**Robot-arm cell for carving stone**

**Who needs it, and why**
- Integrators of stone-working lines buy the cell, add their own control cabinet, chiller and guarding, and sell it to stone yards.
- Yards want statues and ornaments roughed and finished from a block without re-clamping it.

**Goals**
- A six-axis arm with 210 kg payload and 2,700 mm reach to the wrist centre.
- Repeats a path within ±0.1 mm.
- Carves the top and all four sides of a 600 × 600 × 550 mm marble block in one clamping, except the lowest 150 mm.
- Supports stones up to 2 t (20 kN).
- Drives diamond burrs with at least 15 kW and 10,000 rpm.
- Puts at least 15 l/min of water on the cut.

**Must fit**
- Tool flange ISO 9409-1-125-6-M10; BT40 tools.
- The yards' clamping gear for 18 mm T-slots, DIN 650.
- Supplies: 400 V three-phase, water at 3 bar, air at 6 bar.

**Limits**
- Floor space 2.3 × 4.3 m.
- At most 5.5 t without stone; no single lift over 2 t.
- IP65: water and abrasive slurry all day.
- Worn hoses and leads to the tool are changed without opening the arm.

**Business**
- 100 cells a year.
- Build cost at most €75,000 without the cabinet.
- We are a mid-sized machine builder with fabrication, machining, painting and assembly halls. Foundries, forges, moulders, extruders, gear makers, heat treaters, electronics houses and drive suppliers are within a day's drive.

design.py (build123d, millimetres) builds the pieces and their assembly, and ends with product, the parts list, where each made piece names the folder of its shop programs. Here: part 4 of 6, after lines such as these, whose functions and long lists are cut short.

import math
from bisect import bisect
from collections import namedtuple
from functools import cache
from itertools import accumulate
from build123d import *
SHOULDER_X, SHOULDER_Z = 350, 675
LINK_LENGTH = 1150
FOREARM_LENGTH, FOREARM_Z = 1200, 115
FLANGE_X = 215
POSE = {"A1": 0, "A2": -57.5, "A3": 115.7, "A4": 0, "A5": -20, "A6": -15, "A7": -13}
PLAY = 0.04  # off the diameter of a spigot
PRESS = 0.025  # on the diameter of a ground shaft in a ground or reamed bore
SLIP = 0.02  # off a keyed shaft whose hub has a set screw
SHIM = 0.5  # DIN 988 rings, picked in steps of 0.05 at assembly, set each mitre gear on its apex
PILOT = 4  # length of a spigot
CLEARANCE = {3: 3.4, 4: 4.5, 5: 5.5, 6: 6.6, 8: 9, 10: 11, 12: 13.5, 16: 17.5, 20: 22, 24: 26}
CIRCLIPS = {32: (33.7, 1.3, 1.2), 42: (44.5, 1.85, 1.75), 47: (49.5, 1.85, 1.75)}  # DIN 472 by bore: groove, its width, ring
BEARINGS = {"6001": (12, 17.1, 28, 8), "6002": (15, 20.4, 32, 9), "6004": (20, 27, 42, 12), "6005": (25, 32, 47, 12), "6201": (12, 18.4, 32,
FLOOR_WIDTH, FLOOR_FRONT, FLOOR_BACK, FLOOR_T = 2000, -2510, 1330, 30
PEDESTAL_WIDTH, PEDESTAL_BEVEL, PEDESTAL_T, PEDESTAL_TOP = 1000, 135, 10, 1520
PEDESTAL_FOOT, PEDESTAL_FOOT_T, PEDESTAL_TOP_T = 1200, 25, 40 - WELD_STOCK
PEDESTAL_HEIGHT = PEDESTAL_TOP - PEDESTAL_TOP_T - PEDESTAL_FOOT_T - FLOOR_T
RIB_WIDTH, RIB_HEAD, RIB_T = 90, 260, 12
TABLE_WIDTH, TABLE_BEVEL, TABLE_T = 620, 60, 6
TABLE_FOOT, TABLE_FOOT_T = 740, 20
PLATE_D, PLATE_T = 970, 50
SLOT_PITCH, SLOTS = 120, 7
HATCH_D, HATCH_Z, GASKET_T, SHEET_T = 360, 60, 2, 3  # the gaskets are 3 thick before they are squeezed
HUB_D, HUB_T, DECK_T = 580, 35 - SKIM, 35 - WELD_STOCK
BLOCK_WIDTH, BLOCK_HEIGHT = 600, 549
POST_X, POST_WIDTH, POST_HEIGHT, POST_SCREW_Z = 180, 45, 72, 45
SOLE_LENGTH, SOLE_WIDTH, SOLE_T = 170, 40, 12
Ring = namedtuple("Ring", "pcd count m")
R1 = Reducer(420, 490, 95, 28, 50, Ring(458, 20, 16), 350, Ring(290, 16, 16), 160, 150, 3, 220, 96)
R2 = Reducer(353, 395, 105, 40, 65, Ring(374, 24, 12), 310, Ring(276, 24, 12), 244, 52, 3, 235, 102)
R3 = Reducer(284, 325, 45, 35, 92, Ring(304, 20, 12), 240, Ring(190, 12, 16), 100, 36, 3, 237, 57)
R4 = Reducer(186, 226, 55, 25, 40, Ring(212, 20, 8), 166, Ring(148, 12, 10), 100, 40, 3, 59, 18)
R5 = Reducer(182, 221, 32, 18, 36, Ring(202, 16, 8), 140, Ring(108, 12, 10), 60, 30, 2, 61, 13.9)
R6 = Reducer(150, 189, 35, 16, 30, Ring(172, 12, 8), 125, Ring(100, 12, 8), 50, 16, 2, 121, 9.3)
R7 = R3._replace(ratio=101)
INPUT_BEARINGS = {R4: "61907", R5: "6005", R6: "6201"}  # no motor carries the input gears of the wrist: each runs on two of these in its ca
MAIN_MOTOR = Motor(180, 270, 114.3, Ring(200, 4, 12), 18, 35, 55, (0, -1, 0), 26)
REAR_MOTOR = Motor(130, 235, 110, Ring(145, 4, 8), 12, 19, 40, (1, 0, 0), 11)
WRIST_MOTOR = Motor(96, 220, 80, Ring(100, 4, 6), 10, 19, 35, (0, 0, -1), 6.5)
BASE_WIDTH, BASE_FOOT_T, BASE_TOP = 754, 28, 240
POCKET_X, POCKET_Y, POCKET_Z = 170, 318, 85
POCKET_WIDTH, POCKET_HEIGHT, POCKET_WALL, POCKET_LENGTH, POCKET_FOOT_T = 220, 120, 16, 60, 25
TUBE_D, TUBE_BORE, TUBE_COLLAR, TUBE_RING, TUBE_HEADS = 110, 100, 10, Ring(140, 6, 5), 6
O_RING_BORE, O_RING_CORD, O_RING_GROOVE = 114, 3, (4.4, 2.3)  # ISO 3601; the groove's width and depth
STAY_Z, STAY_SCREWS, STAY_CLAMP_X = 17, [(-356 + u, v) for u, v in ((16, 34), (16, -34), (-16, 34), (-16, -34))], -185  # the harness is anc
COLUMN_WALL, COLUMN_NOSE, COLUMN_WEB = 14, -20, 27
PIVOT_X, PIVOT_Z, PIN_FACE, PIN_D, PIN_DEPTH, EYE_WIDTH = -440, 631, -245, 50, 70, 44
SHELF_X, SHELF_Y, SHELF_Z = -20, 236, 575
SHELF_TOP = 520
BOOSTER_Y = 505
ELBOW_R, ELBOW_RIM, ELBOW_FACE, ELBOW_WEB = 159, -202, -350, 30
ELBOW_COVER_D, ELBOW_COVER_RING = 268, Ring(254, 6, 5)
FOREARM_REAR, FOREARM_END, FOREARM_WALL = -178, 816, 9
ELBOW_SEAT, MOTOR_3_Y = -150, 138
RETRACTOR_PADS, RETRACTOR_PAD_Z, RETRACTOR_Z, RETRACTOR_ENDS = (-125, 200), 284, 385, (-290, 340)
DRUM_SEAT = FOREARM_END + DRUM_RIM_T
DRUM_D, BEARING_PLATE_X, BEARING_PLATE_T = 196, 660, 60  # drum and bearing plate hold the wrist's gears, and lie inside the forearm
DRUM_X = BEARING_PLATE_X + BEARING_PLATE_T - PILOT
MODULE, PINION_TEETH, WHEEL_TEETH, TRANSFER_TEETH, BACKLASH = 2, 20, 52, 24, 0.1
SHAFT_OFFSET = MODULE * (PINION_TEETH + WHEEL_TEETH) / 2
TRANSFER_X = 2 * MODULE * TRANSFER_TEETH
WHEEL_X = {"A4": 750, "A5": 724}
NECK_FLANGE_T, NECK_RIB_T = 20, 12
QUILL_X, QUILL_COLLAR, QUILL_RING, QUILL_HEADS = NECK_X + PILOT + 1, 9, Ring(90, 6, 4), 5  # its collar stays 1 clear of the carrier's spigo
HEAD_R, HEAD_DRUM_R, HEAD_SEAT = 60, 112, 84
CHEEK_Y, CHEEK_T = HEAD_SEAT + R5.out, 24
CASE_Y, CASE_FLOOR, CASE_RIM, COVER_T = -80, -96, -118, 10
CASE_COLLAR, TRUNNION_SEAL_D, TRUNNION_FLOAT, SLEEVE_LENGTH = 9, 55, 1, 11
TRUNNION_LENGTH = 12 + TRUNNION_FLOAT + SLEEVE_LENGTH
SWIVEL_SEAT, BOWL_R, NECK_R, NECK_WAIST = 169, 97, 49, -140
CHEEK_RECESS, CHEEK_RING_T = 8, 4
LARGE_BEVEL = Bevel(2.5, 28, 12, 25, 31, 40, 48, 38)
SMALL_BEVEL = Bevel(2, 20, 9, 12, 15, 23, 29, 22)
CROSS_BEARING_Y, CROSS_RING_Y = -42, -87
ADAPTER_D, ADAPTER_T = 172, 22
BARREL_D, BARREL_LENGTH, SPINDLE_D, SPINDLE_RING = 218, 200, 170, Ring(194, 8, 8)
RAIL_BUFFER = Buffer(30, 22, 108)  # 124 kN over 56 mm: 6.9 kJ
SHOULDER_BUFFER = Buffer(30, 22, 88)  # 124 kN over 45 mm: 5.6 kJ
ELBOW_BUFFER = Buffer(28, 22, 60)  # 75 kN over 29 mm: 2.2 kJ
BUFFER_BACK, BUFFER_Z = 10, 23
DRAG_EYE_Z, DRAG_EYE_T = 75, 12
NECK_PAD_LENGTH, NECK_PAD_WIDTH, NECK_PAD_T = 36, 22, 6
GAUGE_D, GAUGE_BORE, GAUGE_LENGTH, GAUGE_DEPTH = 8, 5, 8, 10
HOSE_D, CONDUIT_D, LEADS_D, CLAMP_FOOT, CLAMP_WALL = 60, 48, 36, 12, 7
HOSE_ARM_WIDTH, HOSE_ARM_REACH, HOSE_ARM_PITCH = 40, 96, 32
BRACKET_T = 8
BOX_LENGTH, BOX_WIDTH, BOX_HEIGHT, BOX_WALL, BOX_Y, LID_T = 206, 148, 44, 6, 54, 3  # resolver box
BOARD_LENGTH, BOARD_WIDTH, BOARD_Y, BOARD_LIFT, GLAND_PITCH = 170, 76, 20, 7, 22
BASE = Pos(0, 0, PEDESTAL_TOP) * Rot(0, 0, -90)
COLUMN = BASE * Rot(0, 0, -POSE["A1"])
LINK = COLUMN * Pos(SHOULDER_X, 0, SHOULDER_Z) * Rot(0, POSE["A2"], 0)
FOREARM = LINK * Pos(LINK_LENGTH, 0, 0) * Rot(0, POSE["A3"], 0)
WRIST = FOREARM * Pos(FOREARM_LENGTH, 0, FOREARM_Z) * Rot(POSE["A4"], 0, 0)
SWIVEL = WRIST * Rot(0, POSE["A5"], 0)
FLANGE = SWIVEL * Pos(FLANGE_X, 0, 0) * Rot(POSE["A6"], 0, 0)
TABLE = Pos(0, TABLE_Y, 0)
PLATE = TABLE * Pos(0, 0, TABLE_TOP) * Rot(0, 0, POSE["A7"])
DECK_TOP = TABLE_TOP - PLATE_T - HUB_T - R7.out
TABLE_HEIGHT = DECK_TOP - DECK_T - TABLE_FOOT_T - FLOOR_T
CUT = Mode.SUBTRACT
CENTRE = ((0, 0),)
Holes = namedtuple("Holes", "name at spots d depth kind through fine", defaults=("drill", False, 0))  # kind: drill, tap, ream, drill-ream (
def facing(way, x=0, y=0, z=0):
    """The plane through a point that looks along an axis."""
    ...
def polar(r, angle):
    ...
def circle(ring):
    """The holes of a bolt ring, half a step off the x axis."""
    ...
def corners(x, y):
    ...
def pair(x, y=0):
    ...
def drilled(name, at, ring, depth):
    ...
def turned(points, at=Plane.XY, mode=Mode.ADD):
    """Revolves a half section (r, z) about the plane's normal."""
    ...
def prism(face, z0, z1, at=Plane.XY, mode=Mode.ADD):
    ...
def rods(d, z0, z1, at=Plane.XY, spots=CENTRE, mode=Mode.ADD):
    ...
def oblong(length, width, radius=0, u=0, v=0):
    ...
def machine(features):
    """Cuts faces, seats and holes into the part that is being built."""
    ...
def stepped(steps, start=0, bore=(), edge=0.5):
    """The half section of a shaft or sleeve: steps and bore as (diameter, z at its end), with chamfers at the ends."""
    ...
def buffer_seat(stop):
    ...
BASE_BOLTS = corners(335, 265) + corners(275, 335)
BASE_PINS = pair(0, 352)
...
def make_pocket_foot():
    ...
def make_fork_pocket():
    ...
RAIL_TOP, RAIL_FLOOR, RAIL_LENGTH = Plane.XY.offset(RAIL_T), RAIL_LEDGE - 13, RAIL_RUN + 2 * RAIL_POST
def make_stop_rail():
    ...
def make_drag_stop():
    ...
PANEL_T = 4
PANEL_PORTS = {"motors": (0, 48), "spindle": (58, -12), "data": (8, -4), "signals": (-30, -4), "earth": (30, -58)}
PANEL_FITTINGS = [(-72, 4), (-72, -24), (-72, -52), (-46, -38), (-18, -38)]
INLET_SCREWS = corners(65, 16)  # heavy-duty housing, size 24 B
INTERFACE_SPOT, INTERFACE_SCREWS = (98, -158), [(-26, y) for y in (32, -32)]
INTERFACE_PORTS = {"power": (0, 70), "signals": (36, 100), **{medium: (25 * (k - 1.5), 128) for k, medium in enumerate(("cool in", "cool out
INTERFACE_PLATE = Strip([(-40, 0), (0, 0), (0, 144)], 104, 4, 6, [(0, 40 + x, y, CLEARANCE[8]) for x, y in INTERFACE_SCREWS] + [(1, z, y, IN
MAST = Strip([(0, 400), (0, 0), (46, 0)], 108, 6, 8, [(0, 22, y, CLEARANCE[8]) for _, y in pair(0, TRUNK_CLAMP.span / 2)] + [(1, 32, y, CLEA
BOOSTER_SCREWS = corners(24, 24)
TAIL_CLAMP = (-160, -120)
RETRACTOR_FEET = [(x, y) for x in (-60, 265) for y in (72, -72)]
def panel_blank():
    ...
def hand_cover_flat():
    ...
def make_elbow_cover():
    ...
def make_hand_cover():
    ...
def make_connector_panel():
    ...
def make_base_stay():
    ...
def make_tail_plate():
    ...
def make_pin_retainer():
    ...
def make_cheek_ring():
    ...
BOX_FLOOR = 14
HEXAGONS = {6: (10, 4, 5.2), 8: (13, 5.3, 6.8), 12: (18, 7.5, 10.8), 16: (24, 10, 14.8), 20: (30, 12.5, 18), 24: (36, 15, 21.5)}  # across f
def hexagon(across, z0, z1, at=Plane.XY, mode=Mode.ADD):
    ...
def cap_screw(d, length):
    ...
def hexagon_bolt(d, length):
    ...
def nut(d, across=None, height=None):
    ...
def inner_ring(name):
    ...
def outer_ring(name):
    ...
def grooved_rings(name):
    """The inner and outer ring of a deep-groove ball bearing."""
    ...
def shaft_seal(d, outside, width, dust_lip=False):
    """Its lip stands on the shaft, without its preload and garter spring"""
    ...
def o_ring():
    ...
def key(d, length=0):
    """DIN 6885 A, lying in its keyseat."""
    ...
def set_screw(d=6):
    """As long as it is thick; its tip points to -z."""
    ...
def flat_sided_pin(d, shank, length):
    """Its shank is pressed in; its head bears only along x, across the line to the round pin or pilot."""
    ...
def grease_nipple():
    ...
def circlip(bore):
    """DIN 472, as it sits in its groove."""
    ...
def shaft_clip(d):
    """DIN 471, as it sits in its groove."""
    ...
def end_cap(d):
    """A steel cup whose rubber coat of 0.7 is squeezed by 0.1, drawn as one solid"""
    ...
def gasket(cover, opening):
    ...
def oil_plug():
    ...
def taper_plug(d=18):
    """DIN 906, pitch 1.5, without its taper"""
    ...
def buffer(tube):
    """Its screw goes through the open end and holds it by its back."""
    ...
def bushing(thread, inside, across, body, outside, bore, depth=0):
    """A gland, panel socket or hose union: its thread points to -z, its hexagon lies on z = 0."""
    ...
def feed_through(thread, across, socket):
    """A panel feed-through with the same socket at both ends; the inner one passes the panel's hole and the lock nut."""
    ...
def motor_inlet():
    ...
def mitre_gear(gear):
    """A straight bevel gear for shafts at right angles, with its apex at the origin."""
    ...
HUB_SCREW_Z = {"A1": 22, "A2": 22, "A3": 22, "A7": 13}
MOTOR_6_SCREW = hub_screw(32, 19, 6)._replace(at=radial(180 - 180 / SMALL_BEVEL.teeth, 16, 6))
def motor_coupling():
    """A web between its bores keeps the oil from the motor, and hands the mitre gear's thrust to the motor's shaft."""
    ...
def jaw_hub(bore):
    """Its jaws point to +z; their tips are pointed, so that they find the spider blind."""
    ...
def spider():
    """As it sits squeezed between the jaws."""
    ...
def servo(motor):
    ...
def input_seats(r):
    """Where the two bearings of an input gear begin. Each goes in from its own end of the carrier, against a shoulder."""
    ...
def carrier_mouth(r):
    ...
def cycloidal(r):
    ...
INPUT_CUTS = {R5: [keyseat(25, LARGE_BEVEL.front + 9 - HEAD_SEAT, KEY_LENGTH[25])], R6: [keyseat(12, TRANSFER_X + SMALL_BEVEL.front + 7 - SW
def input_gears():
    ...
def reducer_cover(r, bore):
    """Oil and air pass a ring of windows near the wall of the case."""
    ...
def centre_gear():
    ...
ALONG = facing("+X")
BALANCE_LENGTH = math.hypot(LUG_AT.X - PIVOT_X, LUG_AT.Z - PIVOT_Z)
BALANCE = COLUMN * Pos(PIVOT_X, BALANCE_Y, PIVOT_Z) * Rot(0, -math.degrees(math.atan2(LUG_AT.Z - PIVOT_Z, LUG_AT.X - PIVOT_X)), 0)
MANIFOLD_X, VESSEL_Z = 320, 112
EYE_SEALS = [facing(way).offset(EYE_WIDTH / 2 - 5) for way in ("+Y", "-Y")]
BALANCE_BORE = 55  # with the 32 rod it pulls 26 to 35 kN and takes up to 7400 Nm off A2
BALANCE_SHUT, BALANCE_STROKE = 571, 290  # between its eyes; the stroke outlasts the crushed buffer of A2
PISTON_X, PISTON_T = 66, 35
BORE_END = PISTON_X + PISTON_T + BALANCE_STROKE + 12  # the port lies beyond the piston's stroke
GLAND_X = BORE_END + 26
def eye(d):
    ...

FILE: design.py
def balance_cylinder():
    with BuildPart() as cylinder:
        turned([(0, 30), (20, 30), (20, 52), (44, 54, 6), (44, MANIFOLD_X - 20), (50, MANIFOLD_X - 20), (50, GLAND_X), (30, GLAND_X), (30, GLAND_X + 10), (0, GLAND_X + 10)], ALONG)
        prism(oblong(56, 2 * VESSEL_Z + 56, 12), MANIFOLD_X, MANIFOLD_X + 46, ALONG)
        turned([(0, 28), (8, 28), (8, 36), (26, 36), (26, 58, 3), (0, 58)], facing("-Y", MANIFOLD_X + 23, 0, VESSEL_Z))  # pressure gauge
        eye(96)
        turned([(0, PISTON_X), (BALANCE_BORE / 2, PISTON_X), (BALANCE_BORE / 2, BORE_END), (16.03, BORE_END), (16.03, GLAND_X + 10), (0, GLAND_X + 10)], ALONG, CUT)
        for side in ("+Z", "-Z"):  # oil ways from the bore to the vessels
            rods(10, 0, 43, facing(side, BORE_END - 6), mode=CUT)
            rods(10, 34, VESSEL_Z + 5, facing(side, 344), mode=CUT)
        rods(8, 344, BORE_END - 6, ALONG, pair(0, 38.5), CUT)
        rods(22, MANIFOLD_X, 350, ALONG, pair(0, VESSEL_Z), CUT)
    return cylinder.part


def balance_rod():
    with BuildPart() as rod:
        turned(stepped([(BALANCE_BORE - 0.1, PISTON_X + PISTON_T - BALANCE_SHUT), (32, -70), (42, -30)], PISTON_X - BALANCE_SHUT), ALONG)
        eye(84)
    return rod.part


def accumulator():
    """0.75 litre; its neck points to +z."""
    return lathe_piece([(0, -190), (12, -190), (12, -178), (58, -176, 44), (58, -26, 38), (17, -22), (17, 0), (11, 0), (11, 16), (5, 16), (5, -34), (50, -36, 34), (50, -166, 38), (0, -168)])


def bellows():
    folds = [(24 + 8 * (k % 2), 12 + 7 * k) for k in range(1, 8)]
    return lathe_piece([(30, 0), (33, 0), (33, 12), *folds, (19, 68), (16.2, 68), *[(r - 2.5, z) for r, z in folds[::-1]], (30, 12)])


# ================================================================ spindle: along z toward the tool, from the middle of the holder
NOSE_Z, SPINDLE_FLANGE_T, SPINDLE_REAR, TOOL_TIP = 215, 14, -250, 462
SPINDLE_PORTS = {"power": (0, 28), "signals": (0, -36), "cool in": (-38, -14), "cool out": (38, -14), "water 1": (-40, 18), "water 2": (40, 18), "oil": (0, -11), "seal air": (-24, -40), "taper air": (24, -40)}
NOZZLE_RING = Ring(176, 8, 10)
NOZZLE_SPOTS = [polar(NOZZLE_RING.pcd / 2, 45 * k) for k in range(NOZZLE_RING.count)]
SPINDLE_FACE = Plane.XY.offset(BARREL_LENGTH / 2 + SPINDLE_FLANGE_T)
NOZZLE_HOLES = Holes("nozzles", SPINDLE_FACE, NOZZLE_SPOTS, NOZZLE_RING.m, 9, "spot")
TAPER = [(12.7, NOSE_Z + 8 - 65.4), (22.225, NOSE_Z + 8)]  # BT40, 7:24
KNOB_Z = TAPER[0][1] - 35  # pull stud MAS 403 P40T
STUD_HOLE = Holes("pull stud", facing("-Z", z=TAPER[0][1]), CENTRE, 16, 28, "spot")


@cache
def spindle():
    seat, r = BARREL_LENGTH / 2, (SPINDLE_D - PLAY) / 2
    with BuildPart() as housing:
        turned([(26, -165), (62, -165), (62, -112), (r, -106), (r, seat), (BARREL_D / 2 - 2, seat), (BARREL_D / 2 - 2, seat + SPINDLE_FLANGE_T), (72, seat + SPINDLE_FLANGE_T), (72, NOSE_Z - 22), (56, NOSE_Z), (33, NOSE_Z),
                (33, 190), (50, 190), (50, 150), (44, 150), (44, 95), (72, 95), (72, -95), (40, -95), (40, -130), (26, -130)])
        machine([drilled("flange screws", SPINDLE_FACE, SPINDLE_RING, SPINDLE_FLANGE_T), NOZZLE_HOLES])
    with BuildPart() as cap:
        turned([(0, SPINDLE_REAR), (58, SPINDLE_REAR, 4), (58, -200), (0, -200)])
        for port, place in SPINDLE_PORTS.items():
            rods({"power": 40, "oil": 15, "seal air": 15, "taper air": 15}.get(port, 18), SPINDLE_REAR - 20, SPINDLE_REAR, spots=[place])
    with BuildPart() as shaft:
        turned([(15, -150), (25, -150), (25, -66), (42, -66), (42, 66), (32.5, 66), (32.5, NOSE_Z + 1), (40, NOSE_Z + 1), (40, NOSE_Z + 8), *TAPER[::-1], (12.7, 100), (15, 100)])
        for u in (-31, 31):
            prism(oblong(14, 15.9, u=u), NOSE_Z + 8, NOSE_Z + 18)  # drive keys
    with BuildPart() as drawbar:
        springs = [(10 + 5 * (k % 2), -120 + 8 * k) for k in range(25)]
        turned([(0, -180), (15, -180), (15, -128), *springs, (9.5, 80), (9.5, KNOB_Z + 11), (7.6, KNOB_Z + 11), (6.9, KNOB_Z + 9), (6.9, KNOB_Z + 7), (7.6, KNOB_Z + 7), (7.6, 84), (0, 84)])
        for size in ((20, 2), (2, 20)):
            prism(oblong(*size), 86, KNOB_Z + 11, mode=CUT)  # four fingers grip the pull stud
    return {
        "housing": housing.part,
        "stator": lathe_piece([(46, -88), (68, -88, 5), (68, -66), (72, -66), (72, 66), (68, 66), (68, 88, 5), (46, 88), (43, 66), (43, -66)]),
        "front bearings": lathe_piece(stepped([(100, 190)], 150, [(65.06, 190)])),
        "rear bearing": lathe_piece(stepped([(80, -110)], -130, [(50.06, -110)])),
        "release cylinder": lathe_piece([(0, -200), (63, -200), (63, -165), (40, -165), (40, -188), (0, -188)]),
        "rear cap": cap.part,
        "shaft": shaft.part,
        "drawbar": drawbar.part,
    }


def tool_holder():
    z = NOSE_Z + 10
    with BuildPart() as holder:
        turned([(0, TAPER[0][1]), *TAPER, (22.225, z), (31.5, z), (31.5, z + 8), (27, z + 12), (31.5, z + 16), (31.5, z + 25), (25, z + 27), (25, 350), (18, 418), (8, 418), (8, 370), (0, 370)])
        for u in (-32.6, 32.6):
            prism(oblong(20, 16.1, u=u), z, z + 21, mode=CUT)
        machine([STUD_HOLE])
    return holder.part


def pull_stud():
    return lathe_piece(stepped([(15, KNOB_Z + 7), (10, KNOB_Z + 29), (23, KNOB_Z + 35), (16, KNOB_Z + 60)], KNOB_Z, edge=1.5))


def diamond_cutter():
    return lathe_piece([(0, 370), (8 + PRESS / 2, 370), (8 + PRESS / 2, 430), (4, TOOL_TIP, 3), (0, TOOL_TIP)])


def nozzle():
    """Its last joint is bent toward -x, and aims at the burr."""
    tip = Plane((0, 0, 57), (0, 1, 0), (-NOZZLE_RING.pcd / 2, 0, TOOL_TIP - 10 - SPINDLE_FACE.origin.Z - 57))
    with BuildPart() as piece:
        rods(NOZZLE_RING.m, -8, 0)
        hexagon(14, 0, 8)
        turned([(0, 8), *[(5 + 2.5 * (k % 2), 8 + 7 * k) for k in range(9)], (0, 64)])
        turned([(0, 0), (5, 0), (2.5, 34), (0, 34)], tip)
        rods(4, -8, 61, mode=CUT)
        rods(2, 0, 34, tip, mode=CUT)
    return piece.part


# ================================================================ booster and hose retractor
AIR_BARREL_D, AIR_BORE, OIL_BARREL_D, OIL_BORE, BOOSTER_SIDE = 106, 100, 48, 25, 68
BOOSTER_FOOT_T, BOOSTER_HEAD_Z, AIR_BARREL_Z, BOOSTER_TOP = 20, 200, 232, 466
VALVE_Y, VALVE_Z, VALVE_WIDTH, VALVE_HEIGHT, PIPE_Y, PIPE_D = -120, 310, 44, 26, -104, 16
BOOSTER_PORTS = {port: (x, -BOOSTER_SIDE / 2 - 14, (BOOSTER_HEAD_Z + AIR_BARREL_Z) / 2) for port, x in (("oil", 0), ("seal air", 22), ("taper air", -22))}
VALVE_PORT, VALVE_LEAD = (10, VALVE_Y - 14, VALVE_Z + VALVE_HEIGHT / 2), (-12, VALVE_Y, VALVE_Z + VALVE_HEIGHT / 2)
BOOSTER_HOLES = Holes("foot screws", facing("-Z"), BOOSTER_SCREWS, 8, 14, "spot")
TIE_ROD_ENDS = Holes("tie rods", facing("-Z", z=BOOSTER_HEAD_Z), corners(22, 22), 6, 10, "spot")
VALVE_NIPPLE = Holes("valve nipple", facing("-Y", 0, -AIR_BARREL_D / 2 - 10, VALVE_Z + VALVE_HEIGHT / 2), CENTRE, 12, 10, "spot")
COLLAR_FRONT, RETRACTOR_STROKE = RETRACTOR_ENDS[0] + 54, 350  # the spring, of 4 wire with 25 coils and 800 long when free, pulls the hose back with 55 to 125 N


@cache
def booster():
    """An air cylinder is screwed on to the head of a slim oil cylinder; a pipe leads from the valve to its cap."""
    with BuildPart() as foot:
        prism(oblong(BOOSTER_SIDE, BOOSTER_SIDE, 6), 0, BOOSTER_FOOT_T)
        rods(TIE_ROD_ENDS.d, BOOSTER_FOOT_T, BOOSTER_HEAD_Z + TIE_ROD_ENDS.depth, spots=TIE_ROD_ENDS.spots)
        rods(OIL_BORE, BOOSTER_FOOT_T, BOOSTER_FOOT_T + 6)
        machine([BOOSTER_HOLES])
    with BuildPart() as head:
        prism(oblong(BOOSTER_SIDE, BOOSTER_SIDE, 4), BOOSTER_HEAD_Z, AIR_BARREL_Z)
        rods(OIL_BORE, BOOSTER_HEAD_Z - 6, BOOSTER_HEAD_Z)
        rods(AIR_BORE, AIR_BARREL_Z, AIR_BARREL_Z + 10)
        for port in BOOSTER_PORTS.values():
            rods(14, -14, 0, facing("-Y", *port))
        machine([TIE_ROD_ENDS])
    inlet, seat = facing("-Y", 0, -AIR_BARREL_D / 2 - 4, BOOSTER_TOP - 13), VALVE_NIPPLE.at
    with BuildPart() as barrel:
        turned(stepped([(AIR_BARREL_D, BOOSTER_TOP - 24), (AIR_BARREL_D + 2, BOOSTER_TOP)], AIR_BARREL_Z, edge=1))
        rods(AIR_BORE, AIR_BARREL_Z, BOOSTER_TOP - 24, mode=CUT)
        rods(PIPE_D + 2, -10, 0, inlet)
        rods(VALVE_HEIGHT, -12.5, 0, seat)
        machine([VALVE_NIPPLE])
    with BuildPart() as valve:
        prism(oblong(VALVE_WIDTH, seat.origin.Y - VALVE_Y, 3, v=(seat.origin.Y + VALVE_Y) / 2), VALVE_Z, VALVE_Z + VALVE_HEIGHT)
        rods(VALVE_NIPPLE.d, -VALVE_NIPPLE.depth, 0, seat)
        rods(14, -14, 0, facing("-Y", *VALVE_PORT))
        with BuildLine():
            FilletPolyline(inlet.origin, (0, PIPE_Y, inlet.origin.Z), (0, PIPE_Y, VALVE_Z + VALVE_HEIGHT), radius=42)
        with BuildSketch(inlet):
            Circle(PIPE_D / 2)
        sweep()
    return {"foot": foot.part, "head": head.part, "air barrel": barrel.part, "valve": valve.part, "oil barrel": lathe_piece(stepped([(OIL_BARREL_D, BOOSTER_HEAD_Z)], BOOSTER_FOOT_T, [(OIL_BORE, BOOSTER_HEAD_Z)]))}


@cache
def retractor():
    """Along x about the hose: a housing on two feet, a split collar whose rib lies in a groove of the hose, and the spring that pushes it back."""
    rear, front = RETRACTOR_ENDS
    foot = RETRACTOR_PAD_Z + BRACKET_T - RETRACTOR_Z
    with BuildPart() as housing:
        prism(oblong(116, 116, 26), rear, front - 50, ALONG)
        for side in (1, -1):
            prism(oblong(8, 6, u=side * 58), rear + 14, front - 50, ALONG, CUT)  # the seam between its shells
            for place in (-22, 22):
                for groove in (oblong(5, 8, u=side * 58, v=place), oblong(8, 5, u=place, v=side * 58)):
                    prism(groove, rear + 14, front - 64, ALONG, CUT)
        turned([(0, front - 50), (72, front - 50, 6), (72, front, 12), (0, front)], ALONG)
        for x in {x for x, _ in RETRACTOR_FEET}:
            prism(oblong(36, 168, 6, x), foot, foot + CLAMP_FOOT)
            prism(oblong(36, 90, 6, x), foot, -50)
        rods(CLEARANCE[8], foot, foot + CLAMP_FOOT, spots=RETRACTOR_FEET, mode=CUT)
        r = HOSE_D / 2 + 9
        turned([(0, rear), (r + 10, rear), (r, rear + 14), (50, rear + 14), (50, COLLAR_FRONT + RETRACTOR_STROKE), (46, COLLAR_FRONT + RETRACTOR_STROKE), (46, front - 50), (r, front - 50), (r, front - 30, 30), (r + 16, front), (0, front)], ALONG, CUT)
    with BuildPart() as spring:
        turned([(r - 1, COLLAR_FRONT), (r + 3, COLLAR_FRONT), (r + 3, front - 50), (r - 1, front - 50)], ALONG)
    with BuildPart() as collar:
        turned(stepped([(99.6, COLLAR_FRONT)], rear + 14, [(HOSE_D, COLLAR_FRONT)], 1), ALONG)
    return {"housing": housing.part, "spring": spring.part, "collar": collar.part}


def stone_block():
    return plate(oblong(BLOCK_WIDTH, BLOCK_WIDTH), BLOCK_HEIGHT)


# ================================================================ places
def on(frame, plane, spots=CENTRE, lift=0, turn=0):
    """Places on a plane of a link."""
    return [frame * plane.location * Pos(u, v, lift) * Rot(0, 0, turn) for u, v in spots]


def at(frame, plane, lift=0, turn=0):
    return on(frame, plane, CENTRE, lift, turn)[0]


def put(piece, places):
    return [place * piece for place in places]


def stacked(frames, *lifts):
    return [frame * Pos(0, 0, lift) for frame in frames for lift in lifts]


def keyed(frames, cuts):
    return [frame * cut.at.location for frame in frames for cut in cuts]


XY = Plane.XY
QUARTERS = [Rot(0, 0, 90 * k) for k in range(4)]
ARM_AXIS = at(FOREARM, facing("+X", 0, 0, FOREARM_Z))
DECK = TABLE * Pos(0, 0, DECK_TOP)
REDUCERS = {  # type, place of the case, place of the carrier
    "A1": (R1, at(COLUMN, A1_SEAT), at(BASE, A1_SEAT)),
    "A2": (R2, at(LINK, A2_SEAT), at(COLUMN * Pos(SHOULDER_X, 0, SHOULDER_Z), A2_SEAT)),
    "A3": (R3, at(FOREARM, A3_SEAT), at(LINK * Pos(LINK_LENGTH, 0, 0), A3_SEAT)),
    "A4": (R4, at(ARM_AXIS, XY, DRUM_SEAT), at(WRIST, ALONG, DRUM_SEAT - FOREARM_LENGTH)),
    "A5": (R5, at(WRIST, A5_SEAT), at(SWIVEL, A5_SEAT)),
    "A6": (R6, at(SWIVEL, A6_SEAT), at(FLANGE, A6_SEAT, -FLANGE_X)),
    "A7": (R7, DECK, at(DECK, XY, turn=POSE["A7"])),
}
BEARING_PLATE = at(ARM_AXIS, XY, BEARING_PLATE_X)
MOTORS = {  # type, place, angle of the rotor
    "A1": (MAIN_MOTOR, at(COLUMN, Plane(MOTOR_1_SEAT.origin, (0, -1, 0), (0, 0, -1))), 0),
    "A2": (MAIN_MOTOR, at(COLUMN, A2_FACE, -PILOT, -90), 0),
    "A3": (MAIN_MOTOR, at(FOREARM, facing("-Y", 0, MOTOR_3_Y)), 0),
    "A4": (REAR_MOTOR, ARM_AXIS * Pos(0, SHAFT_OFFSET, FOREARM_REAR), 180 / PINION_TEETH),
    "A5": (REAR_MOTOR, ARM_AXIS * Pos(0, -SHAFT_OFFSET, FOREARM_REAR), 180 / PINION_TEETH),
    "A6": (WRIST_MOTOR, BEARING_PLATE, 180 / SMALL_BEVEL.teeth),
    "A7": (REAR_MOTOR, at(DECK, XY, MOTOR_7_Z), 0),
}
ROTORS = {axis: place * Rot(0, 0, turn) for axis, (_, place, turn) in MOTORS.items()}
FLIP = Rot(180, 0, 0)
RODS = stacked([ROTORS["A4"], ROTORS["A5"]], ROD_X - FOREARM_REAR)
PINIONS = stacked(RODS, BEARING_PLATE_X - ROD_X)
WRIST_AXIS = at(WRIST, ALONG)
HOLLOW = at(WRIST, ALONG, WHEEL_X["A5"] - FOREARM_LENGTH)
INNER = at(WRIST, ALONG, INNER_X - FOREARM_LENGTH, MOTORS["A6"][2])
QUILL = at(WRIST, ALONG, QUILL_X)
INPUT_5 = at(WRIST, facing("+Y"), turn=180 / LARGE_BEVEL.teeth)
INPUT_6 = at(SWIVEL, facing("+X", TRANSFER_X), turn=180 / SMALL_BEVEL.teeth)
CROSS = [at(WRIST, facing("-Y")), at(SWIVEL, facing("-Y", TRANSFER_X))]
IDLER = at(SWIVEL, facing("-Y", TRANSFER_X / 2, CASE_FLOOR))
IDLER_TURN = 180 / TRANSFER_TEETH - POSE["A5"]
CROSS[1] *= Rot(0, 0, POSE["A5"])
INPUT_6 *= Rot(0, 0, -POSE["A5"])
INPUTS = {"A4": REDUCERS["A4"][1], "A5": at(INPUT_5, XY, HEAD_SEAT), "A6": at(INPUT_6, XY, SWIVEL_SEAT - TRANSFER_X)}
CROSS_BEARINGS = stacked(CROSS[:1], -CROSS_BEARING_Y, -CROSS_BEARING_Y + 9 + SPACER_LENGTH) + stacked(CROSS[1:], -CROSS_BEARING_Y, -CROSS_BEARING_Y + 9 + SPACER_LENGTH)
PINS = [at(COLUMN, PIVOT), at(LINK, LUG)]
BUFFERS = [at(frame, buffer_seat(stop)) for frame, stops in ((COLUMN, SHOULDER_STOPS), (FOREARM, ELBOW_STOPS)) for stop in stops]
RAIL = at(BASE, STOP_PAD)
DRUM, TABLE_DECK, TABLE_PLATE, MOTOR_PLATE = at(ARM_AXIS, XY, DRUM_X), at(DECK, XY, -DECK_T), at(PLATE, XY, -PLATE_T), at(DECK, XY, MOTOR_7_Z)
SKIRTS = [TABLE_DECK * Rot(0, 0, seam) for seam in SKIRT_SEAMS]
KEYED_HUBS = [place for rod in RODS for place in (at(rod, XY, -JAW_GAP), at(rod, XY, ROD_LENGTH + JAW_GAP) * FLIP)]
SHAFT_HUBS = [at(hub, XY, JAW_GAP, 180 / JAWS) * FLIP for hub in KEYED_HUBS]
EARTH_POINTS = {"column": on(COLUMN, TAIL, TAIL_EARTH, BRACKET_T)[0], "link": at(LINK, LINK_EARTH), "forearm": at(FOREARM, FOREARM_EARTH)}
CONTACT_T = 1.6
# By piece: its body, its place, and the ports that taper plugs close or the cuts among which the gauge bushes' seats are
TAPER_PORTS = {"Base": ("ground", BASE, [A1_DRAIN]), "Link arm": ("link", LINK, [A2_DRAIN]), "Forearm": ("forearm", FOREARM, A3_PORTS + WRIST_PORTS), "Wrist body": ("wrist", WRIST, A5_PORTS),
               "Swivel housing": ("swivel", SWIVEL, A6_PORTS), "Gear case cover": ("swivel", SWIVEL, COVER_PORTS), "Motor plate": ("ground", MOTOR_PLATE, [A7_DRAIN]), "Table plate": ("table", TABLE_PLATE, [A7_FILLER])}
GAUGED = {"Base": ("ground", BASE, BASE_CUTS), "Column": ("column", COLUMN, COLUMN_CUTS), "Link arm": ("link", LINK, LINK_CUTS), "Forearm": ("forearm", FOREARM, FOREARM_CUTS),
          "Wrist drum": ("forearm", DRUM, DRUM_CUTS), "Wrist body": ("wrist", WRIST, WRIST_CUTS), "Swivel housing": ("swivel", SWIVEL, SWIVEL_CUTS),
          "Tool flange": ("flange", at(FLANGE, ALONG), TOOL_FLANGE_CUTS), "Table deck": ("ground", TABLE_DECK, DECK_CUTS), "Table plate": ("table", TABLE_PLATE, PLATE_CUTS)}  # mastered at A2 = -120, A3 = 90, the others at 0
TAPER_PLUGS = [(host, own, at(frame, port, -2)) for host, (own, frame, planes) in TAPER_PORTS.items() for port in planes]
GAUGE_BUSHES = [(host, own, at(frame, cut.at, -GAUGE_DEPTH)) for host, (own, frame, cuts) in GAUGED.items() for cut in cuts if cut.name == "gauge bush"]
POCKETS = on(BASE, XY, corners(POCKET_X, POCKET_Y), POCKET_Z)
CONNECTORS = at(BASE, PANEL, GASKET_T, 180)
STAY = at(BASE, XY, STAY_Z - BRACKET_T)
INTERFACE = on(COLUMN, TAIL, [INTERFACE_SPOT], BRACKET_T + INTERFACE_PLATE.t)[0]
OUTLETS = {port: at(INTERFACE, facing("-X", 0, y, z)) for port, (y, z) in INTERFACE_PORTS.items()}
MAST_AT = at(COLUMN, MAST_SEAT, MAST.t, 90) * Pos(-32, 0)
SHELF_AT = COLUMN * Pos(SHELF_X, SHELF_Y + BRACKET_T, SHELF_TOP) * Rot(0, 0, 90)
BOOSTER = COLUMN * Pos(SHELF_X, BOOSTER_Y, SHELF_TOP)
BOX = at(COLUMN, TAIL, BRACKET_T) * Pos(0, BOX_Y)
BOARD = BOX * Pos(0, BOARD_Y, BOX_FLOOR + BOARD_LIFT)
ROOF = FOREARM * Pos(0, 0, RETRACTOR_PAD_Z)
RETRACTOR = FOREARM * Pos(0, 0, RETRACTOR_Z)
TWIN_CLAMPS = on(COLUMN, TAIL, [TAIL_CLAMP], BRACKET_T) + [at(LINK, plane) for plane in LINK_PADS]
HOSE_ARM = at(SWIVEL, HOSE_ARM_SEAT)
HOSE_CLAMPS, LEAD_CLAMPS = [HOSE_ARM * Pos(0, HOSE_ARM_REACH, BRACKET_T)], on(FLANGE, LEAD_PAD)
WRIST_DOWELS = on(DRUM, DRUM_FLOOR, PLATE_DOWEL, -10, 90) + on(FOREARM, WRIST_FACE, RIM_DOWEL, -10, 90)
TOOL_DOWELS = on(FLANGE, ALONG, TOOL_DOWEL, -10, 90) + on(FLANGE, ALONG, HOLDER_DOWEL, ADAPTER_T - 10, 90)
TRUNK_CLAMPS = [STAY * Pos(STAY_CLAMP_X, 0, BRACKET_T), at(MAST_AT, Plane((-MAST.t, 0, 378), (0, 0, 1), (-1, 0, 0)))]
CONDUIT_CLAMPS = [at(FOREARM, plane) for plane in FOREARM_PADS]
TABLE_SIDES = [at(TABLE * turn, facing("+Y", 0, -TABLE_WIDTH / 2, FLOOR_T + TABLE_FOOT_T + TABLE_HEIGHT / 2), turn=180) for turn in QUARTERS[1:] + QUARTERS[:1]]
TABLE_OUTLET = TABLE_SIDES[0] * Pos(*TABLE_GLAND) * FLIP
CORNER_STRIPS = [at(side, CORNERS[0]) for side in TABLE_SIDES]
SOLES = [PLATE * turn * Pos(x, -(BLOCK_WIDTH + SOLE_WIDTH) / 2) for turn in QUARTERS for x in (-POST_X, POST_X)]
STUDS = [place for sole in SOLES for place in on(sole, XY, pair(SLOT_PITCH / 2))]
WRIST_INLETS = on(FOREARM, FOREARM_HOLE, HAND_PORTS, GASKET_T + SHEET_T)
UNIONS = on(CONNECTORS, XY, PANEL_FITTINGS, PANEL_T) + list(OUTLETS.values())[2:]
SET_SCREWS = [at(frame, facing("+Y", 0, d / 2 + 6, z)) for frame, d, z in (
    *[(ROTORS[axis], MOTORS[axis][0].shaft - SLIP, z) for axis, z in HUB_SCREW_Z.items()],
    *[(hub, 19 - SLIP, -JAW_HUB / 2) for hub in KEYED_HUBS])]
MOTOR_6_COUPLING = at(ROTORS["A6"], XY, 8)
SET_SCREWS.append(at(MOTOR_6_COUPLING, MOTOR_6_SCREW.at, (19 - SLIP - 32) / 2 + 6))


def carrier_cap(axis):
    reducer, _, carrier = REDUCERS[axis]
    return at(carrier, XY, reducer.out + PILOT) * end_cap(carrier_mouth(reducer))


def input_rings(axis, ring):
    reducer = REDUCERS[axis][0]
    return put(grooved_rings(INPUT_BEARINGS[reducer])[ring], stacked([INPUTS[axis]], *input_seats(reducer)))


def input_clip(axis):
    reducer = REDUCERS[axis][0]
    journal, *_, wide = BEARINGS[INPUT_BEARINGS[reducer]]
    return at(INPUTS[axis], XY, input_seats(reducer)[1] + wide) * shaft_clip(journal)


def reducer_parts(axis, part):
    reducer, case, carrier = REDUCERS[axis]
    return [(case if part in ("case", "bearing", "seal") else carrier) * shape for shape in cycloidal(reducer)[part]]


def case_screws(axis, length):
    reducer, case, _ = REDUCERS[axis]
    return put(cap_screw(reducer.case_ring.m, length), on(case, XY, circle(reducer.case_ring), reducer.thick))


def carrier_screws(axis, length, grip):
    reducer, _, carrier = REDUCERS[axis]
    return put(cap_screw(reducer.carrier_ring.m, length), on(carrier, XY, circle(reducer.carrier_ring), reducer.out + grip))


def motor_parts(motor, part):
    return [(ROTORS[axis] if part == "rotor" else place) * servo(motor)[part] for axis, (kind, place, _) in MOTORS.items() if kind is motor]


def motor_screws(motor, length):
    return put(cap_screw(motor.ring.m, length), [spot for kind, place, _ in MOTORS.values() if kind is motor for spot in on(place * FLIP, XY, circle(motor.ring), motor.plate)])


def clamp_spots(clamp, places, lift=CLAMP_FOOT):
    return [spot for place in places for spot in on(place, XY, pair(0, clamp.span / 2), lift)]


def ports(*names, lift=PANEL_T):
    return on(CONNECTORS, XY, [PANEL_PORTS[name] for name in names], lift)


if __name__ == "__main__":
    assembly = Compound(children=[
        Pos() * make_floor_plate(),  # Floor plate-1
        Pos(0, 0, FLOOR_T) * make_pedestal_foot(),  # Pedestal foot-1
        *put(make_pedestal_side(), [at(turn, facing("+Y", 0, -PEDESTAL_WIDTH / 2, FLOOR_T + PEDESTAL_FOOT_T + PEDESTAL_HEIGHT / 2)) for turn in QUARTERS]),  # Pedestal side

        *put(make_pedestal_rib(), [at(turn, facing("+X", -RIB_T / 2, PEDESTAL_T - PEDESTAL_WIDTH / 2, FLOOR_T + PEDESTAL_FOOT_T)) for turn in QUARTERS]),  # Pedestal rib
        at(BASE, XY, -PEDESTAL_TOP_T) * make_pedestal_top(),  # Pedestal top-1
        *put(hexagon_bolt(24, 50), on(Pos(), XY, PEDESTAL_BOLTS, FLOOR_T + PEDESTAL_FOOT_T)),  # Pedestal bolt
        *put(lathe_piece(stepped([(20, 40)], edge=1)), on(BASE, XY, BASE_PINS[:1], -24)),  # Locating pin
        *put(flat_sided_pin(20, 24, 40), on(BASE, XY, BASE_PINS[1:], -24)),  # Flat-sided pin
        BASE * make_base(),  # Base-1
        *put(bar(44, 25, 4), on(BASE, XY, BASE_BOLTS, BASE_FOOT_T)),  # Base washer
        *put(hexagon_bolt(24, 65), on(BASE, XY, BASE_BOLTS, BASE_FOOT_T + 4)),  # Base bolt
        *put(make_pocket_foot(), POCKETS),  # Pocket foot
        *put(make_fork_pocket(), [at(place, facing("+X", -POCKET_LENGTH / 2, 0, POCKET_FOOT_T + POCKET_HEIGHT / 2)) for place in POCKETS]),  # Fork pocket
        *put(cap_screw(12, 45), [spot for place in POCKETS for spot in on(place, XY, POCKET_SCREWS, POCKET_FOOT_T)]),  # Pocket screw
        CONNECTORS * make_connector_panel(),  # Connector panel-1
        at(CONNECTORS, XY, -GASKET_T) * gasket(panel_blank(), oblong(*DUCT_MOUTH)),  # Panel gasket-1
        *put(bar(14, 6.4, CONTACT_T), [*on(CONNECTORS, XY, PANEL_SCREWS, PANEL_T), *EARTH_POINTS.values()]),  # Contact washer
        *put(cap_screw(6, 20), on(CONNECTORS, XY, PANEL_SCREWS, PANEL_T + CONTACT_T)),  # Panel screw
        at(EARTH_POINTS["column"], XY, CONTACT_T) * cap_screw(6, 20),  # Column earth screw-1
        at(EARTH_POINTS["link"], XY, CONTACT_T) * cap_screw(6, 12),  # Link earth screw-1
        at(EARTH_POINTS["forearm"], XY, CONTACT_T) * cap_screw(6, 12),  # Forearm earth screw-1
        RAIL * make_stop_rail(),  # Stop rail-1
        RAIL * make_drag_stop(),  # Drag stop-1
        at(RAIL, facing("+Y", 0, -RAIL_BUFFER.length / 2, DRAG_EYE_Z)) * bar(*RAIL_BUFFER),  # Rail buffer-1
        *put(cap_screw(12, 40), on(RAIL, XY, RAIL_SCREWS, RAIL_FLOOR)),  # Rail screw
        *put(cap_screw(8, 20), on(STAY * FLIP, XY, STAY_SCREWS)),  # Stay screw
        STAY * make_base_stay(),  # Base stay-1
        *put(motor_inlet(), ports("motors")),  # Motor inlet
        *put(cap_screw(4, 8), on(ports("motors")[0], XY, INLET_SCREWS, 4)),  # Inlet screw
        *put(bushing(40, 14, 46, 42, 34, 35, 18), ports("spindle")),  # Spindle inlet
        *put(nut(40, 46, 5), ports("spindle", lift=-5)),  # Spindle inlet nut
        *put(bushing(20, 12, 25, 23, 26, 19, 13), ports("data", "signals")),  # Data inlet
        *put(nut(20, 24, 4), ports("data", "signals", lift=-4) + [at(WRIST_INLETS[1], XY, -SHEET_T - 4)]),  # Data inlet nut
        *put(bushing(16, 20, 19, 18, 18, 8), UNIONS),  # Hose union
        *put(nut(16, 19, 4), stacked([*UNIONS, OUTLETS["signals"]], -PANEL_T - 4)),  # Hose union nut
        ports("earth", lift=0)[0] * FLIP * hexagon_bolt(8, 25),  # Earth stud-1
        *put(bar(18, 8.4, CONTACT_T), stacked(ports("earth"), 0, CONTACT_T + HEXAGONS[8][2])),  # Stud washer
        *put(nut(8), stacked(ports("earth"), CONTACT_T, 2 * CONTACT_T + HEXAGONS[8][2])),  # Earth nut
        at(BASE, TUBE_SEAT) * make_cable_tube(),  # Cable tube-1
        at(BASE, TUBE_SEAT, -O_RING_GROOVE[1] / 2) * o_ring(),  # Tube O-ring-1
        *put(cap_screw(5, 12), on(BASE, TUBE_SEAT, circle(TUBE_RING), TUBE_COLLAR - TUBE_HEADS)),  # Tube screw
        COLUMN * make_column(),  # Column-1
        at(COLUMN, TUBE_SEAL, -0.5) * FLIP * shaft_seal(TUBE_D, TUBE_D + 20, 12, dust_lip=True),  # Cable tube seal-1
        LINK * make_link_arm(),  # Link arm-1
        at(LINK, ELBOW_COVER) * make_elbow_cover(),  # Elbow cover-1
        *put(cap_screw(5, 12), on(LINK, ELBOW_COVER, circle(ELBOW_COVER_RING), SHEET_T)),  # Elbow cover screw
        FOREARM * make_forearm(),  # Forearm-1
        at(FOREARM, A3_SEAT, -R3.back - 14) * shaft_seal(R3.stem, 56, 8),  # A3 input seal-1
        at(MOTOR_PLATE, A7_SUMP, -8) * shaft_seal(R7.stem, 56, 8),  # A7 input seal-1
        *reducer_parts("A1", "case"),  # A1 reducer case
        *reducer_parts("A1", "bearing"),  # A1 reducer bearing
        *reducer_parts("A1", "seal"),  # A1 reducer seal
        *reducer_parts("A1", "carrier"),  # A1 reducer carrier
        *reducer_parts("A1", "disc"),  # A1 reducer disc
        *reducer_parts("A1", "crank"),  # A1 reducer crank
        *reducer_parts("A2", "case"),  # A2 reducer case
        *reducer_parts("A2", "bearing"),  # A2 reducer bearing
        *reducer_parts("A2", "seal"),  # A2 reducer seal
        *reducer_parts("A2", "carrier"),  # A2 reducer carrier
        *reducer_parts("A2", "disc"),  # A2 reducer disc
        *reducer_parts("A2", "crank"),  # A2 reducer crank
        *reducer_parts("A3", "case"),  # A3 reducer case
        *reducer_parts("A3", "bearing"),  # A3 reducer bearing
        *reducer_parts("A3", "seal"),  # A3 reducer seal
        *reducer_parts("A3", "carrier"),  # A3 reducer carrier
        *reducer_parts("A3", "disc"),  # A3 reducer disc
        *reducer_parts("A3", "crank"),  # A3 reducer crank
        *reducer_parts("A4", "case"),  # A4 reducer case
        *reducer_parts("A4", "bearing"),  # A4 reducer bearing
        *reducer_parts("A4", "seal"),  # A4 reducer seal
        *reducer_parts("A4", "carrier"),  # A4 reducer carrier
        *reducer_parts("A4", "disc"),  # A4 reducer disc
        *reducer_parts("A4", "crank"),  # A4 reducer crank
        *reducer_parts("A5", "case"),  # A5 reducer case
        *reducer_parts("A5", "bearing"),  # A5 reducer bearing
        *reducer_parts("A5", "seal"),  # A5 reducer seal
        *reducer_parts("A5", "carrier"),  # A5 reducer carrier
        *reducer_parts("A5", "disc"),  # A5 reducer disc
        *reducer_parts("A5", "crank"),  # A5 reducer crank
        *reducer_parts("A6", "case"),  # A6 reducer case
        *reducer_parts("A6", "bearing"),  # A6 reducer bearing
        *reducer_parts("A6", "seal"),  # A6 reducer seal
        *reducer_parts("A6", "carrier"),  # A6 reducer carrier
        *reducer_parts("A6", "disc"),  # A6 reducer disc
        *reducer_parts("A6", "crank"),  # A6 reducer crank
        *reducer_parts("A7", "case"),  # A7 reducer case
        *reducer_parts("A7", "bearing"),  # A7 reducer bearing
        *reducer_parts("A7", "seal"),  # A7 reducer seal
        *reducer_parts("A7", "carrier"),  # A7 reducer carrier
        *reducer_parts("A7", "disc"),  # A7 reducer disc
        *reducer_parts("A7", "crank"),  # A7 reducer crank
        REDUCERS["A1"][1] * centre_gear(),  # A1 reducer centre gear-1
        REDUCERS["A1"][1] * reducer_cover(R1, R1.stem - 10),  # A1 reducer cover-1
        REDUCERS["A2"][1] * reducer_cover(R2, R2.stem + 1),  # A2 reducer cover-1
        ROTORS["A1"] * input_gears()["A1"],  # A1 reducer input-1
        ROTORS["A2"] * input_gears()["A2"],  # A2 reducer input-1
        ROTORS["A3"] * input_gears()["A3"],  # A3 reducer input-1
        INPUTS["A4"] * input_gears()["A4"],  # A4 reducer input-1
        *input_rings("A4", "inner"),  # A4 input bearing inner
        *input_rings("A4", "outer"),  # A4 input bearing outer
        input_clip("A4"),  # A4 input circlip-1
        INPUTS["A5"] * input_gears()["A5"],  # A5 reducer input-1
        *input_rings("A5", "inner"),  # A5 input bearing inner
        *input_rings("A5", "outer"),  # A5 input bearing outer
        input_clip("A5"),  # A5 input circlip-1
        INPUTS["A6"] * input_gears()["A6"],  # A6 reducer input-1
        *input_rings("A6", "inner"),  # A6 input bearing inner
        *input_rings("A6", "outer"),  # A6 input bearing outer
        input_clip("A6"),  # A6 input circlip-1
        ROTORS["A7"] * input_gears()["A7"],  # A7 reducer input-1
        *case_screws("A1", 60),  # A1 case screw
        *case_screws("A2", 60),  # A2 case screw
        *case_screws("A3", 55),  # A3 case screw
        *case_screws("A4", 55),  # A4 case screw
        *case_screws("A5", 30),  # A5 case screw
        *case_screws("A6", 30),  # A6 case screw
        *case_screws("A7", 55),  # A7 case screw
        *carrier_screws("A1", 55, 32),  # A1 carrier screw
        *carrier_screws("A2", 60, COLUMN_WEB - 2 - COLUMN_NOSE),  # A2 carrier screw
        *carrier_screws("A3", 50, ELBOW_WEB),  # A3 carrier screw
        *carrier_screws("A4", 35, NECK_FLANGE_T),  # A4 carrier screw
        *carrier_screws("A5", 35, CHEEK_T - CHEEK_RECESS + CHEEK_RING_T),  # A5 carrier screw
        *carrier_screws("A6", 20, TOOL_FLANGE_T - 9),  # A6 carrier screw
        *carrier_screws("A7", 40, HUB_T - 17),  # A7 carrier screw
        *motor_parts(MAIN_MOTOR, "housing"),  # Main motor housing
        *motor_parts(MAIN_MOTOR, "stator"),  # Main motor stator
        *motor_parts(MAIN_MOTOR, "brake"),  # Main motor brake
        *motor_parts(MAIN_MOTOR, "resolver"),  # Main motor resolver
        *motor_parts(MAIN_MOTOR, "front bearing"),  # Main motor front bearing
        *motor_parts(MAIN_MOTOR, "rear bearing"),  # Main motor rear bearing
        *motor_parts(MAIN_MOTOR, "rotor"),  # Main motor rotor
        *motor_parts(REAR_MOTOR, "housing"),  # Rear motor housing
        *motor_parts(REAR_MOTOR, "stator"),  # Rear motor stator
        *motor_parts(REAR_MOTOR, "brake"),  # Rear motor brake
        *motor_parts(REAR_MOTOR, "resolver"),  # Rear motor resolver
        *motor_parts(REAR_MOTOR, "front bearing"),  # Rear motor front bearing
        *motor_parts(REAR_MOTOR, "rear bearing"),  # Rear motor rear bearing
        *motor_parts(REAR_MOTOR, "rotor"),  # Rear motor rotor
        *motor_parts(WRIST_MOTOR, "housing"),  # Wrist motor housing
        *motor_parts(WRIST_MOTOR, "stator"),  # Wrist motor stator
        *motor_parts(WRIST_MOTOR, "brake"),  # Wrist motor brake
        *motor_parts(WRIST_MOTOR, "resolver"),  # Wrist motor resolver
        *motor_parts(WRIST_MOTOR, "front bearing"),  # Wrist motor front bearing
        *motor_parts(WRIST_MOTOR, "rear bearing"),  # Wrist motor rear bearing
        *motor_parts(WRIST_MOTOR, "rotor"),  # Wrist motor rotor
        *motor_screws(MAIN_MOTOR, 35),  # Main motor screw
        *motor_screws(REAR_MOTOR, 25),  # Rear motor screw
        *motor_screws(WRIST_MOTOR, 20),  # Wrist motor screw
        *put(make_connecting_shaft(), RODS),  # Connecting shaft
        *put(jaw_hub(19), KEYED_HUBS),  # Keyed hub
        *put(jaw_hub(ROD_D), SHAFT_HUBS),  # Shaft hub
        *put(spider(), KEYED_HUBS),  # Spider
        *put(key(19), keyed(PINIONS, PINION_CUTS)),  # Key 6
        *put(set_screw(), SET_SCREWS),  # Set screw
        at(FOREARM, FOREARM_HOLE) * gasket(hand_cover_flat(), oblong(*HAND_HOLE, HAND_HOLE[1] / 2)),  # Hand cover gasket-1
        at(FOREARM, FOREARM_HOLE, GASKET_T) * make_hand_cover(),  # Hand cover-1
        *put(cap_screw(5, 12), on(FOREARM, FOREARM_HOLE, HAND_SCREWS, GASKET_T + SHEET_T) + on(TABLE_SIDES[0], HATCH, circle(HATCH_RING), GASKET_T + SHEET_T)),  # Hatch screw
        WRIST_INLETS[0] * feed_through(HAND_THREADS[0], 30, 23),  # Wrist power inlet-1
        at(WRIST_INLETS[0], XY, -SHEET_T - 4) * nut(HAND_THREADS[0], 30, 4),  # Power inlet nut-1
        WRIST_INLETS[1] * feed_through(HAND_THREADS[1], 24, 17),  # Wrist resolver inlet-1
        carrier_cap("A3"),  # A3 end cap-1
        carrier_cap("A5"),  # A5 end cap-1
        carrier_cap("A6"),  # A6 end cap-1
        BEARING_PLATE * make_bearing_plate(),  # Bearing plate-1
        PINIONS[0] * make_a4_pinion(),  # A4 pinion-1
        PINIONS[1] * make_a5_pinion(),  # A5 pinion-1
        *put(inner_ring("6004"), stacked(PINIONS, *PINION_BEARINGS)),  # Pinion bearing inner
        *put(outer_ring("6004"), stacked(PINIONS, *PINION_BEARINGS)),  # Pinion bearing outer
        *put(make_pinion_spacer(), stacked(PINIONS, PINION_BEARINGS[0] + 12)),  # Pinion spacer
        *put(circlip(42), stacked(PINIONS, PINION_BEARINGS[0] - CIRCLIPS[42][2])),  # Pinion circlip
        *put(shaft_seal(20, 42, 7), PINIONS),  # Pinion seal
        at(BEARING_PLATE, XY, CENTRE_SEAL_Z) * shaft_seal(32, 47, 7),  # Centre seal-1
        at(BEARING_PLATE, KEY_HOLE, -1) * set_screw(12),  # Key hole plug-1
        at(HOLLOW, XY, A5_HUB) * inner_ring("61910"),  # Wheel bearing inner-1
        at(HOLLOW, XY, A5_HUB) * outer_ring("61910"),  # Wheel bearing outer-1
        DRUM * make_wrist_drum(),  # Wrist drum-1
        *put(flat_sided_pin(8, 10, 20), WRIST_DOWELS),  # Wrist dowel
        *put(cap_screw(6, 35), on(REDUCERS["A4"][1], XY, FRONT_TIES, R4.thick)),  # Front tie screw
        *put(cap_screw(6, 60), on(BEARING_PLATE, facing("-Z", z=TIE_HEADS), REAR_TIES)),  # Rear tie screw
        *put(taper_plug(12), [at(DRUM, port, -2) for port in DRUM_PORTS]),  # Drum plug
        at(ARM_AXIS, XY, WHEEL_X["A4"]) * make_a4_wheel(),  # A4 wheel-1
        HOLLOW * make_a5_wheel(),  # A5 wheel-1
        WRIST * make_wrist_body(),  # Wrist body-1
        QUILL * make_quill(),  # Quill-1
        *put(cap_screw(4, 12), on(WRIST, QUILL_SEAT, circle(QUILL_RING), QUILL_COLLAR - QUILL_HEADS)),  # Quill screw
        at(WRIST, ALONG, QUILL_BEARING_X) * inner_ring("6005"),  # Quill bearing inner-1
        at(WRIST, ALONG, QUILL_BEARING_X) * outer_ring("6005"),  # Quill bearing outer-1
        at(WRIST, ALONG, QUILL_BEARING_X + 12) * circlip(47),  # Quill circlip-1
        HOLLOW * make_hollow_shaft(),  # Hollow shaft-1
        *put(key(25), keyed([HOLLOW], HOLLOW_CUTS) + keyed([INPUTS["A5"]], INPUT_CUTS[R5])),  # Key 8
        *put(mitre_gear(LARGE_BEVEL), [WRIST_AXIS * FLIP, INPUT_5]),  # Large bevel
        *put(bar(35, 25.1, SHIM), stacked([WRIST_AXIS * FLIP, INPUT_5], LARGE_BEVEL.hub)),  # Large shim
        at(HOLLOW, NEEDLE_SEAT.at, -NEEDLE_WIDTH) * bar(NEEDLE_D + PRESS, 12.03, NEEDLE_WIDTH),  # Needle bearing-1
        INNER * make_inner_shaft(),  # Inner shaft-1
        MOTOR_6_COUPLING * motor_coupling(),  # Motor 6 coupling-1
        *put(key(12, LONG_KEY), keyed([INNER], INNER_CUTS[:1])),  # Long key
        *put(key(12), keyed([INNER], INNER_CUTS[1:]) + keyed(CROSS, CROSS_CUTS) + keyed([INPUTS["A6"]], INPUT_CUTS[R6])),  # Key 4
        *put(mitre_gear(SMALL_BEVEL), [at(WRIST, ALONG, turn=MOTORS["A6"][2]) * FLIP, *CROSS, INPUT_6]),  # Small bevel
        *put(bar(18, 12.1, SHIM), stacked([*CROSS, INPUT_6], SMALL_BEVEL.hub) + stacked([ROTORS["A6"]], WRIST_MOTOR.reach)),  # Small shim
        at(INNER, XY, INNER_CLIP_Z) * shaft_clip(12),  # Inner shaft circlip-1
        *put(make_cross_shaft(), CROSS),  # Cross shaft
        *put(inner_ring("6002"), CROSS_BEARINGS),  # Cross bearing inner
        *put(outer_ring("6002"), CROSS_BEARINGS),  # Cross bearing outer
        *put(make_bearing_spacer(), stacked(CROSS, 9 - CROSS_BEARING_Y)),  # Bearing spacer
        *put(circlip(32), stacked(CROSS, -CROSS_RING_Y)),  # Cross circlip
        *put(make_transfer_gear(), stacked(CROSS, 2 - CASE_FLOOR)),  # Transfer gear
        IDLER * make_idler_pin(),  # Idler pin-1
        at(IDLER, XY, 2, IDLER_TURN) * make_idler_gear(),  # Idler gear-1
        *put(inner_ring("6001"), stacked([IDLER], 2, 10)),  # Idler bearing inner
        *put(outer_ring("6001"), stacked([IDLER], 2, 10)),  # Idler bearing outer
        at(WRIST, TRUNNION, -12) * inner_ring("61910"),  # Trunnion bearing inner-1
        at(WRIST, TRUNNION, -12) * outer_ring("61910"),  # Trunnion bearing outer-1
        at(SWIVEL, CASE_MOUTH) * FLIP * shaft_seal(TRUNNION_SEAL_D, 72, 8, dust_lip=True),  # Trunnion seal-1
        at(WRIST, TRUNNION, -TRUNNION_LENGTH) * make_seal_sleeve(),  # Seal sleeve-1
        at(SWIVEL, CHEEK, -CHEEK_RECESS) * make_cheek_ring(),  # Cheek ring-1
        SWIVEL * make_swivel_housing(),  # Swivel housing-1
        SWIVEL * make_gear_case(),  # Gear case-1
        *put(cap_screw(8, 40), on(SWIVEL, CASE_FACE, CASE_SCREWS, -10)),  # Gear case screw
        SWIVEL * make_gear_case_cover(),  # Gear case cover-1
        *put(cap_screw(5, 16), on(SWIVEL, CASE_FACE, COVER_SCREWS, COVER_T - 4)),  # Cover screw
        at(FLANGE, ALONG) * make_tool_flange(),  # Tool flange-1
        *put(oil_plug(), [at(COLUMN, A1_FILLER), at(LINK, A2_FILLER)]),  # Oil plug
        *put(taper_plug(), [place for *_, place in TAPER_PLUGS]),  # Taper plug
        *put(bar(GAUGE_D + PRESS, GAUGE_BORE, GAUGE_LENGTH), [place for *_, place in GAUGE_BUSHES]),  # Gauge bush
        *put(plate(oblong(NECK_PAD_LENGTH, NECK_PAD_WIDTH, 6), NECK_PAD_T), [at(WRIST, plane) for plane in NECK_PADS]),  # Neck buffer
        *put(buffer(SHOULDER_BUFFER), BUFFERS[:2]),  # Buffer
        *put(buffer(ELBOW_BUFFER), BUFFERS[2:]),  # Elbow buffer
        *put(cap_screw(8, 25), stacked(BUFFERS, BUFFER_BACK)),  # Buffer screw
        *put(make_pivot_pin(), PINS),  # Pivot pin
        *put(make_pin_retainer(), stacked(PINS, PIN_STEPS[-1][1])),  # Pin retainer
        *put(cap_screw(12, 25), stacked(PINS, PIN_STEPS[-1][1] + RETAINER_T)),  # Retainer screw
        *put(grease_nipple(), [spot for pin in PINS for spot in on(pin, PIN_END, NIPPLE_SPOT)]),  # Grease nipple
        *put(shaft_seal(PIN_D, 62, 5), [at(BALANCE * Pos(x, 0), side) for x in (0, BALANCE_LENGTH) for side in EYE_SEALS]),  # Eye seal
        BALANCE * balance_cylinder(),  # Balance cylinder-1
        BALANCE * Pos(BALANCE_LENGTH, 0) * balance_rod(),  # Balance rod-1
        *put(accumulator(), on(BALANCE, ALONG, pair(0, VESSEL_Z), MANIFOLD_X)),  # Accumulator
        at(BALANCE, ALONG, GLAND_X) * bellows(),  # Rod bellows-1
        at(COLUMN, TAIL) * make_tail_plate(),  # Tail plate-1
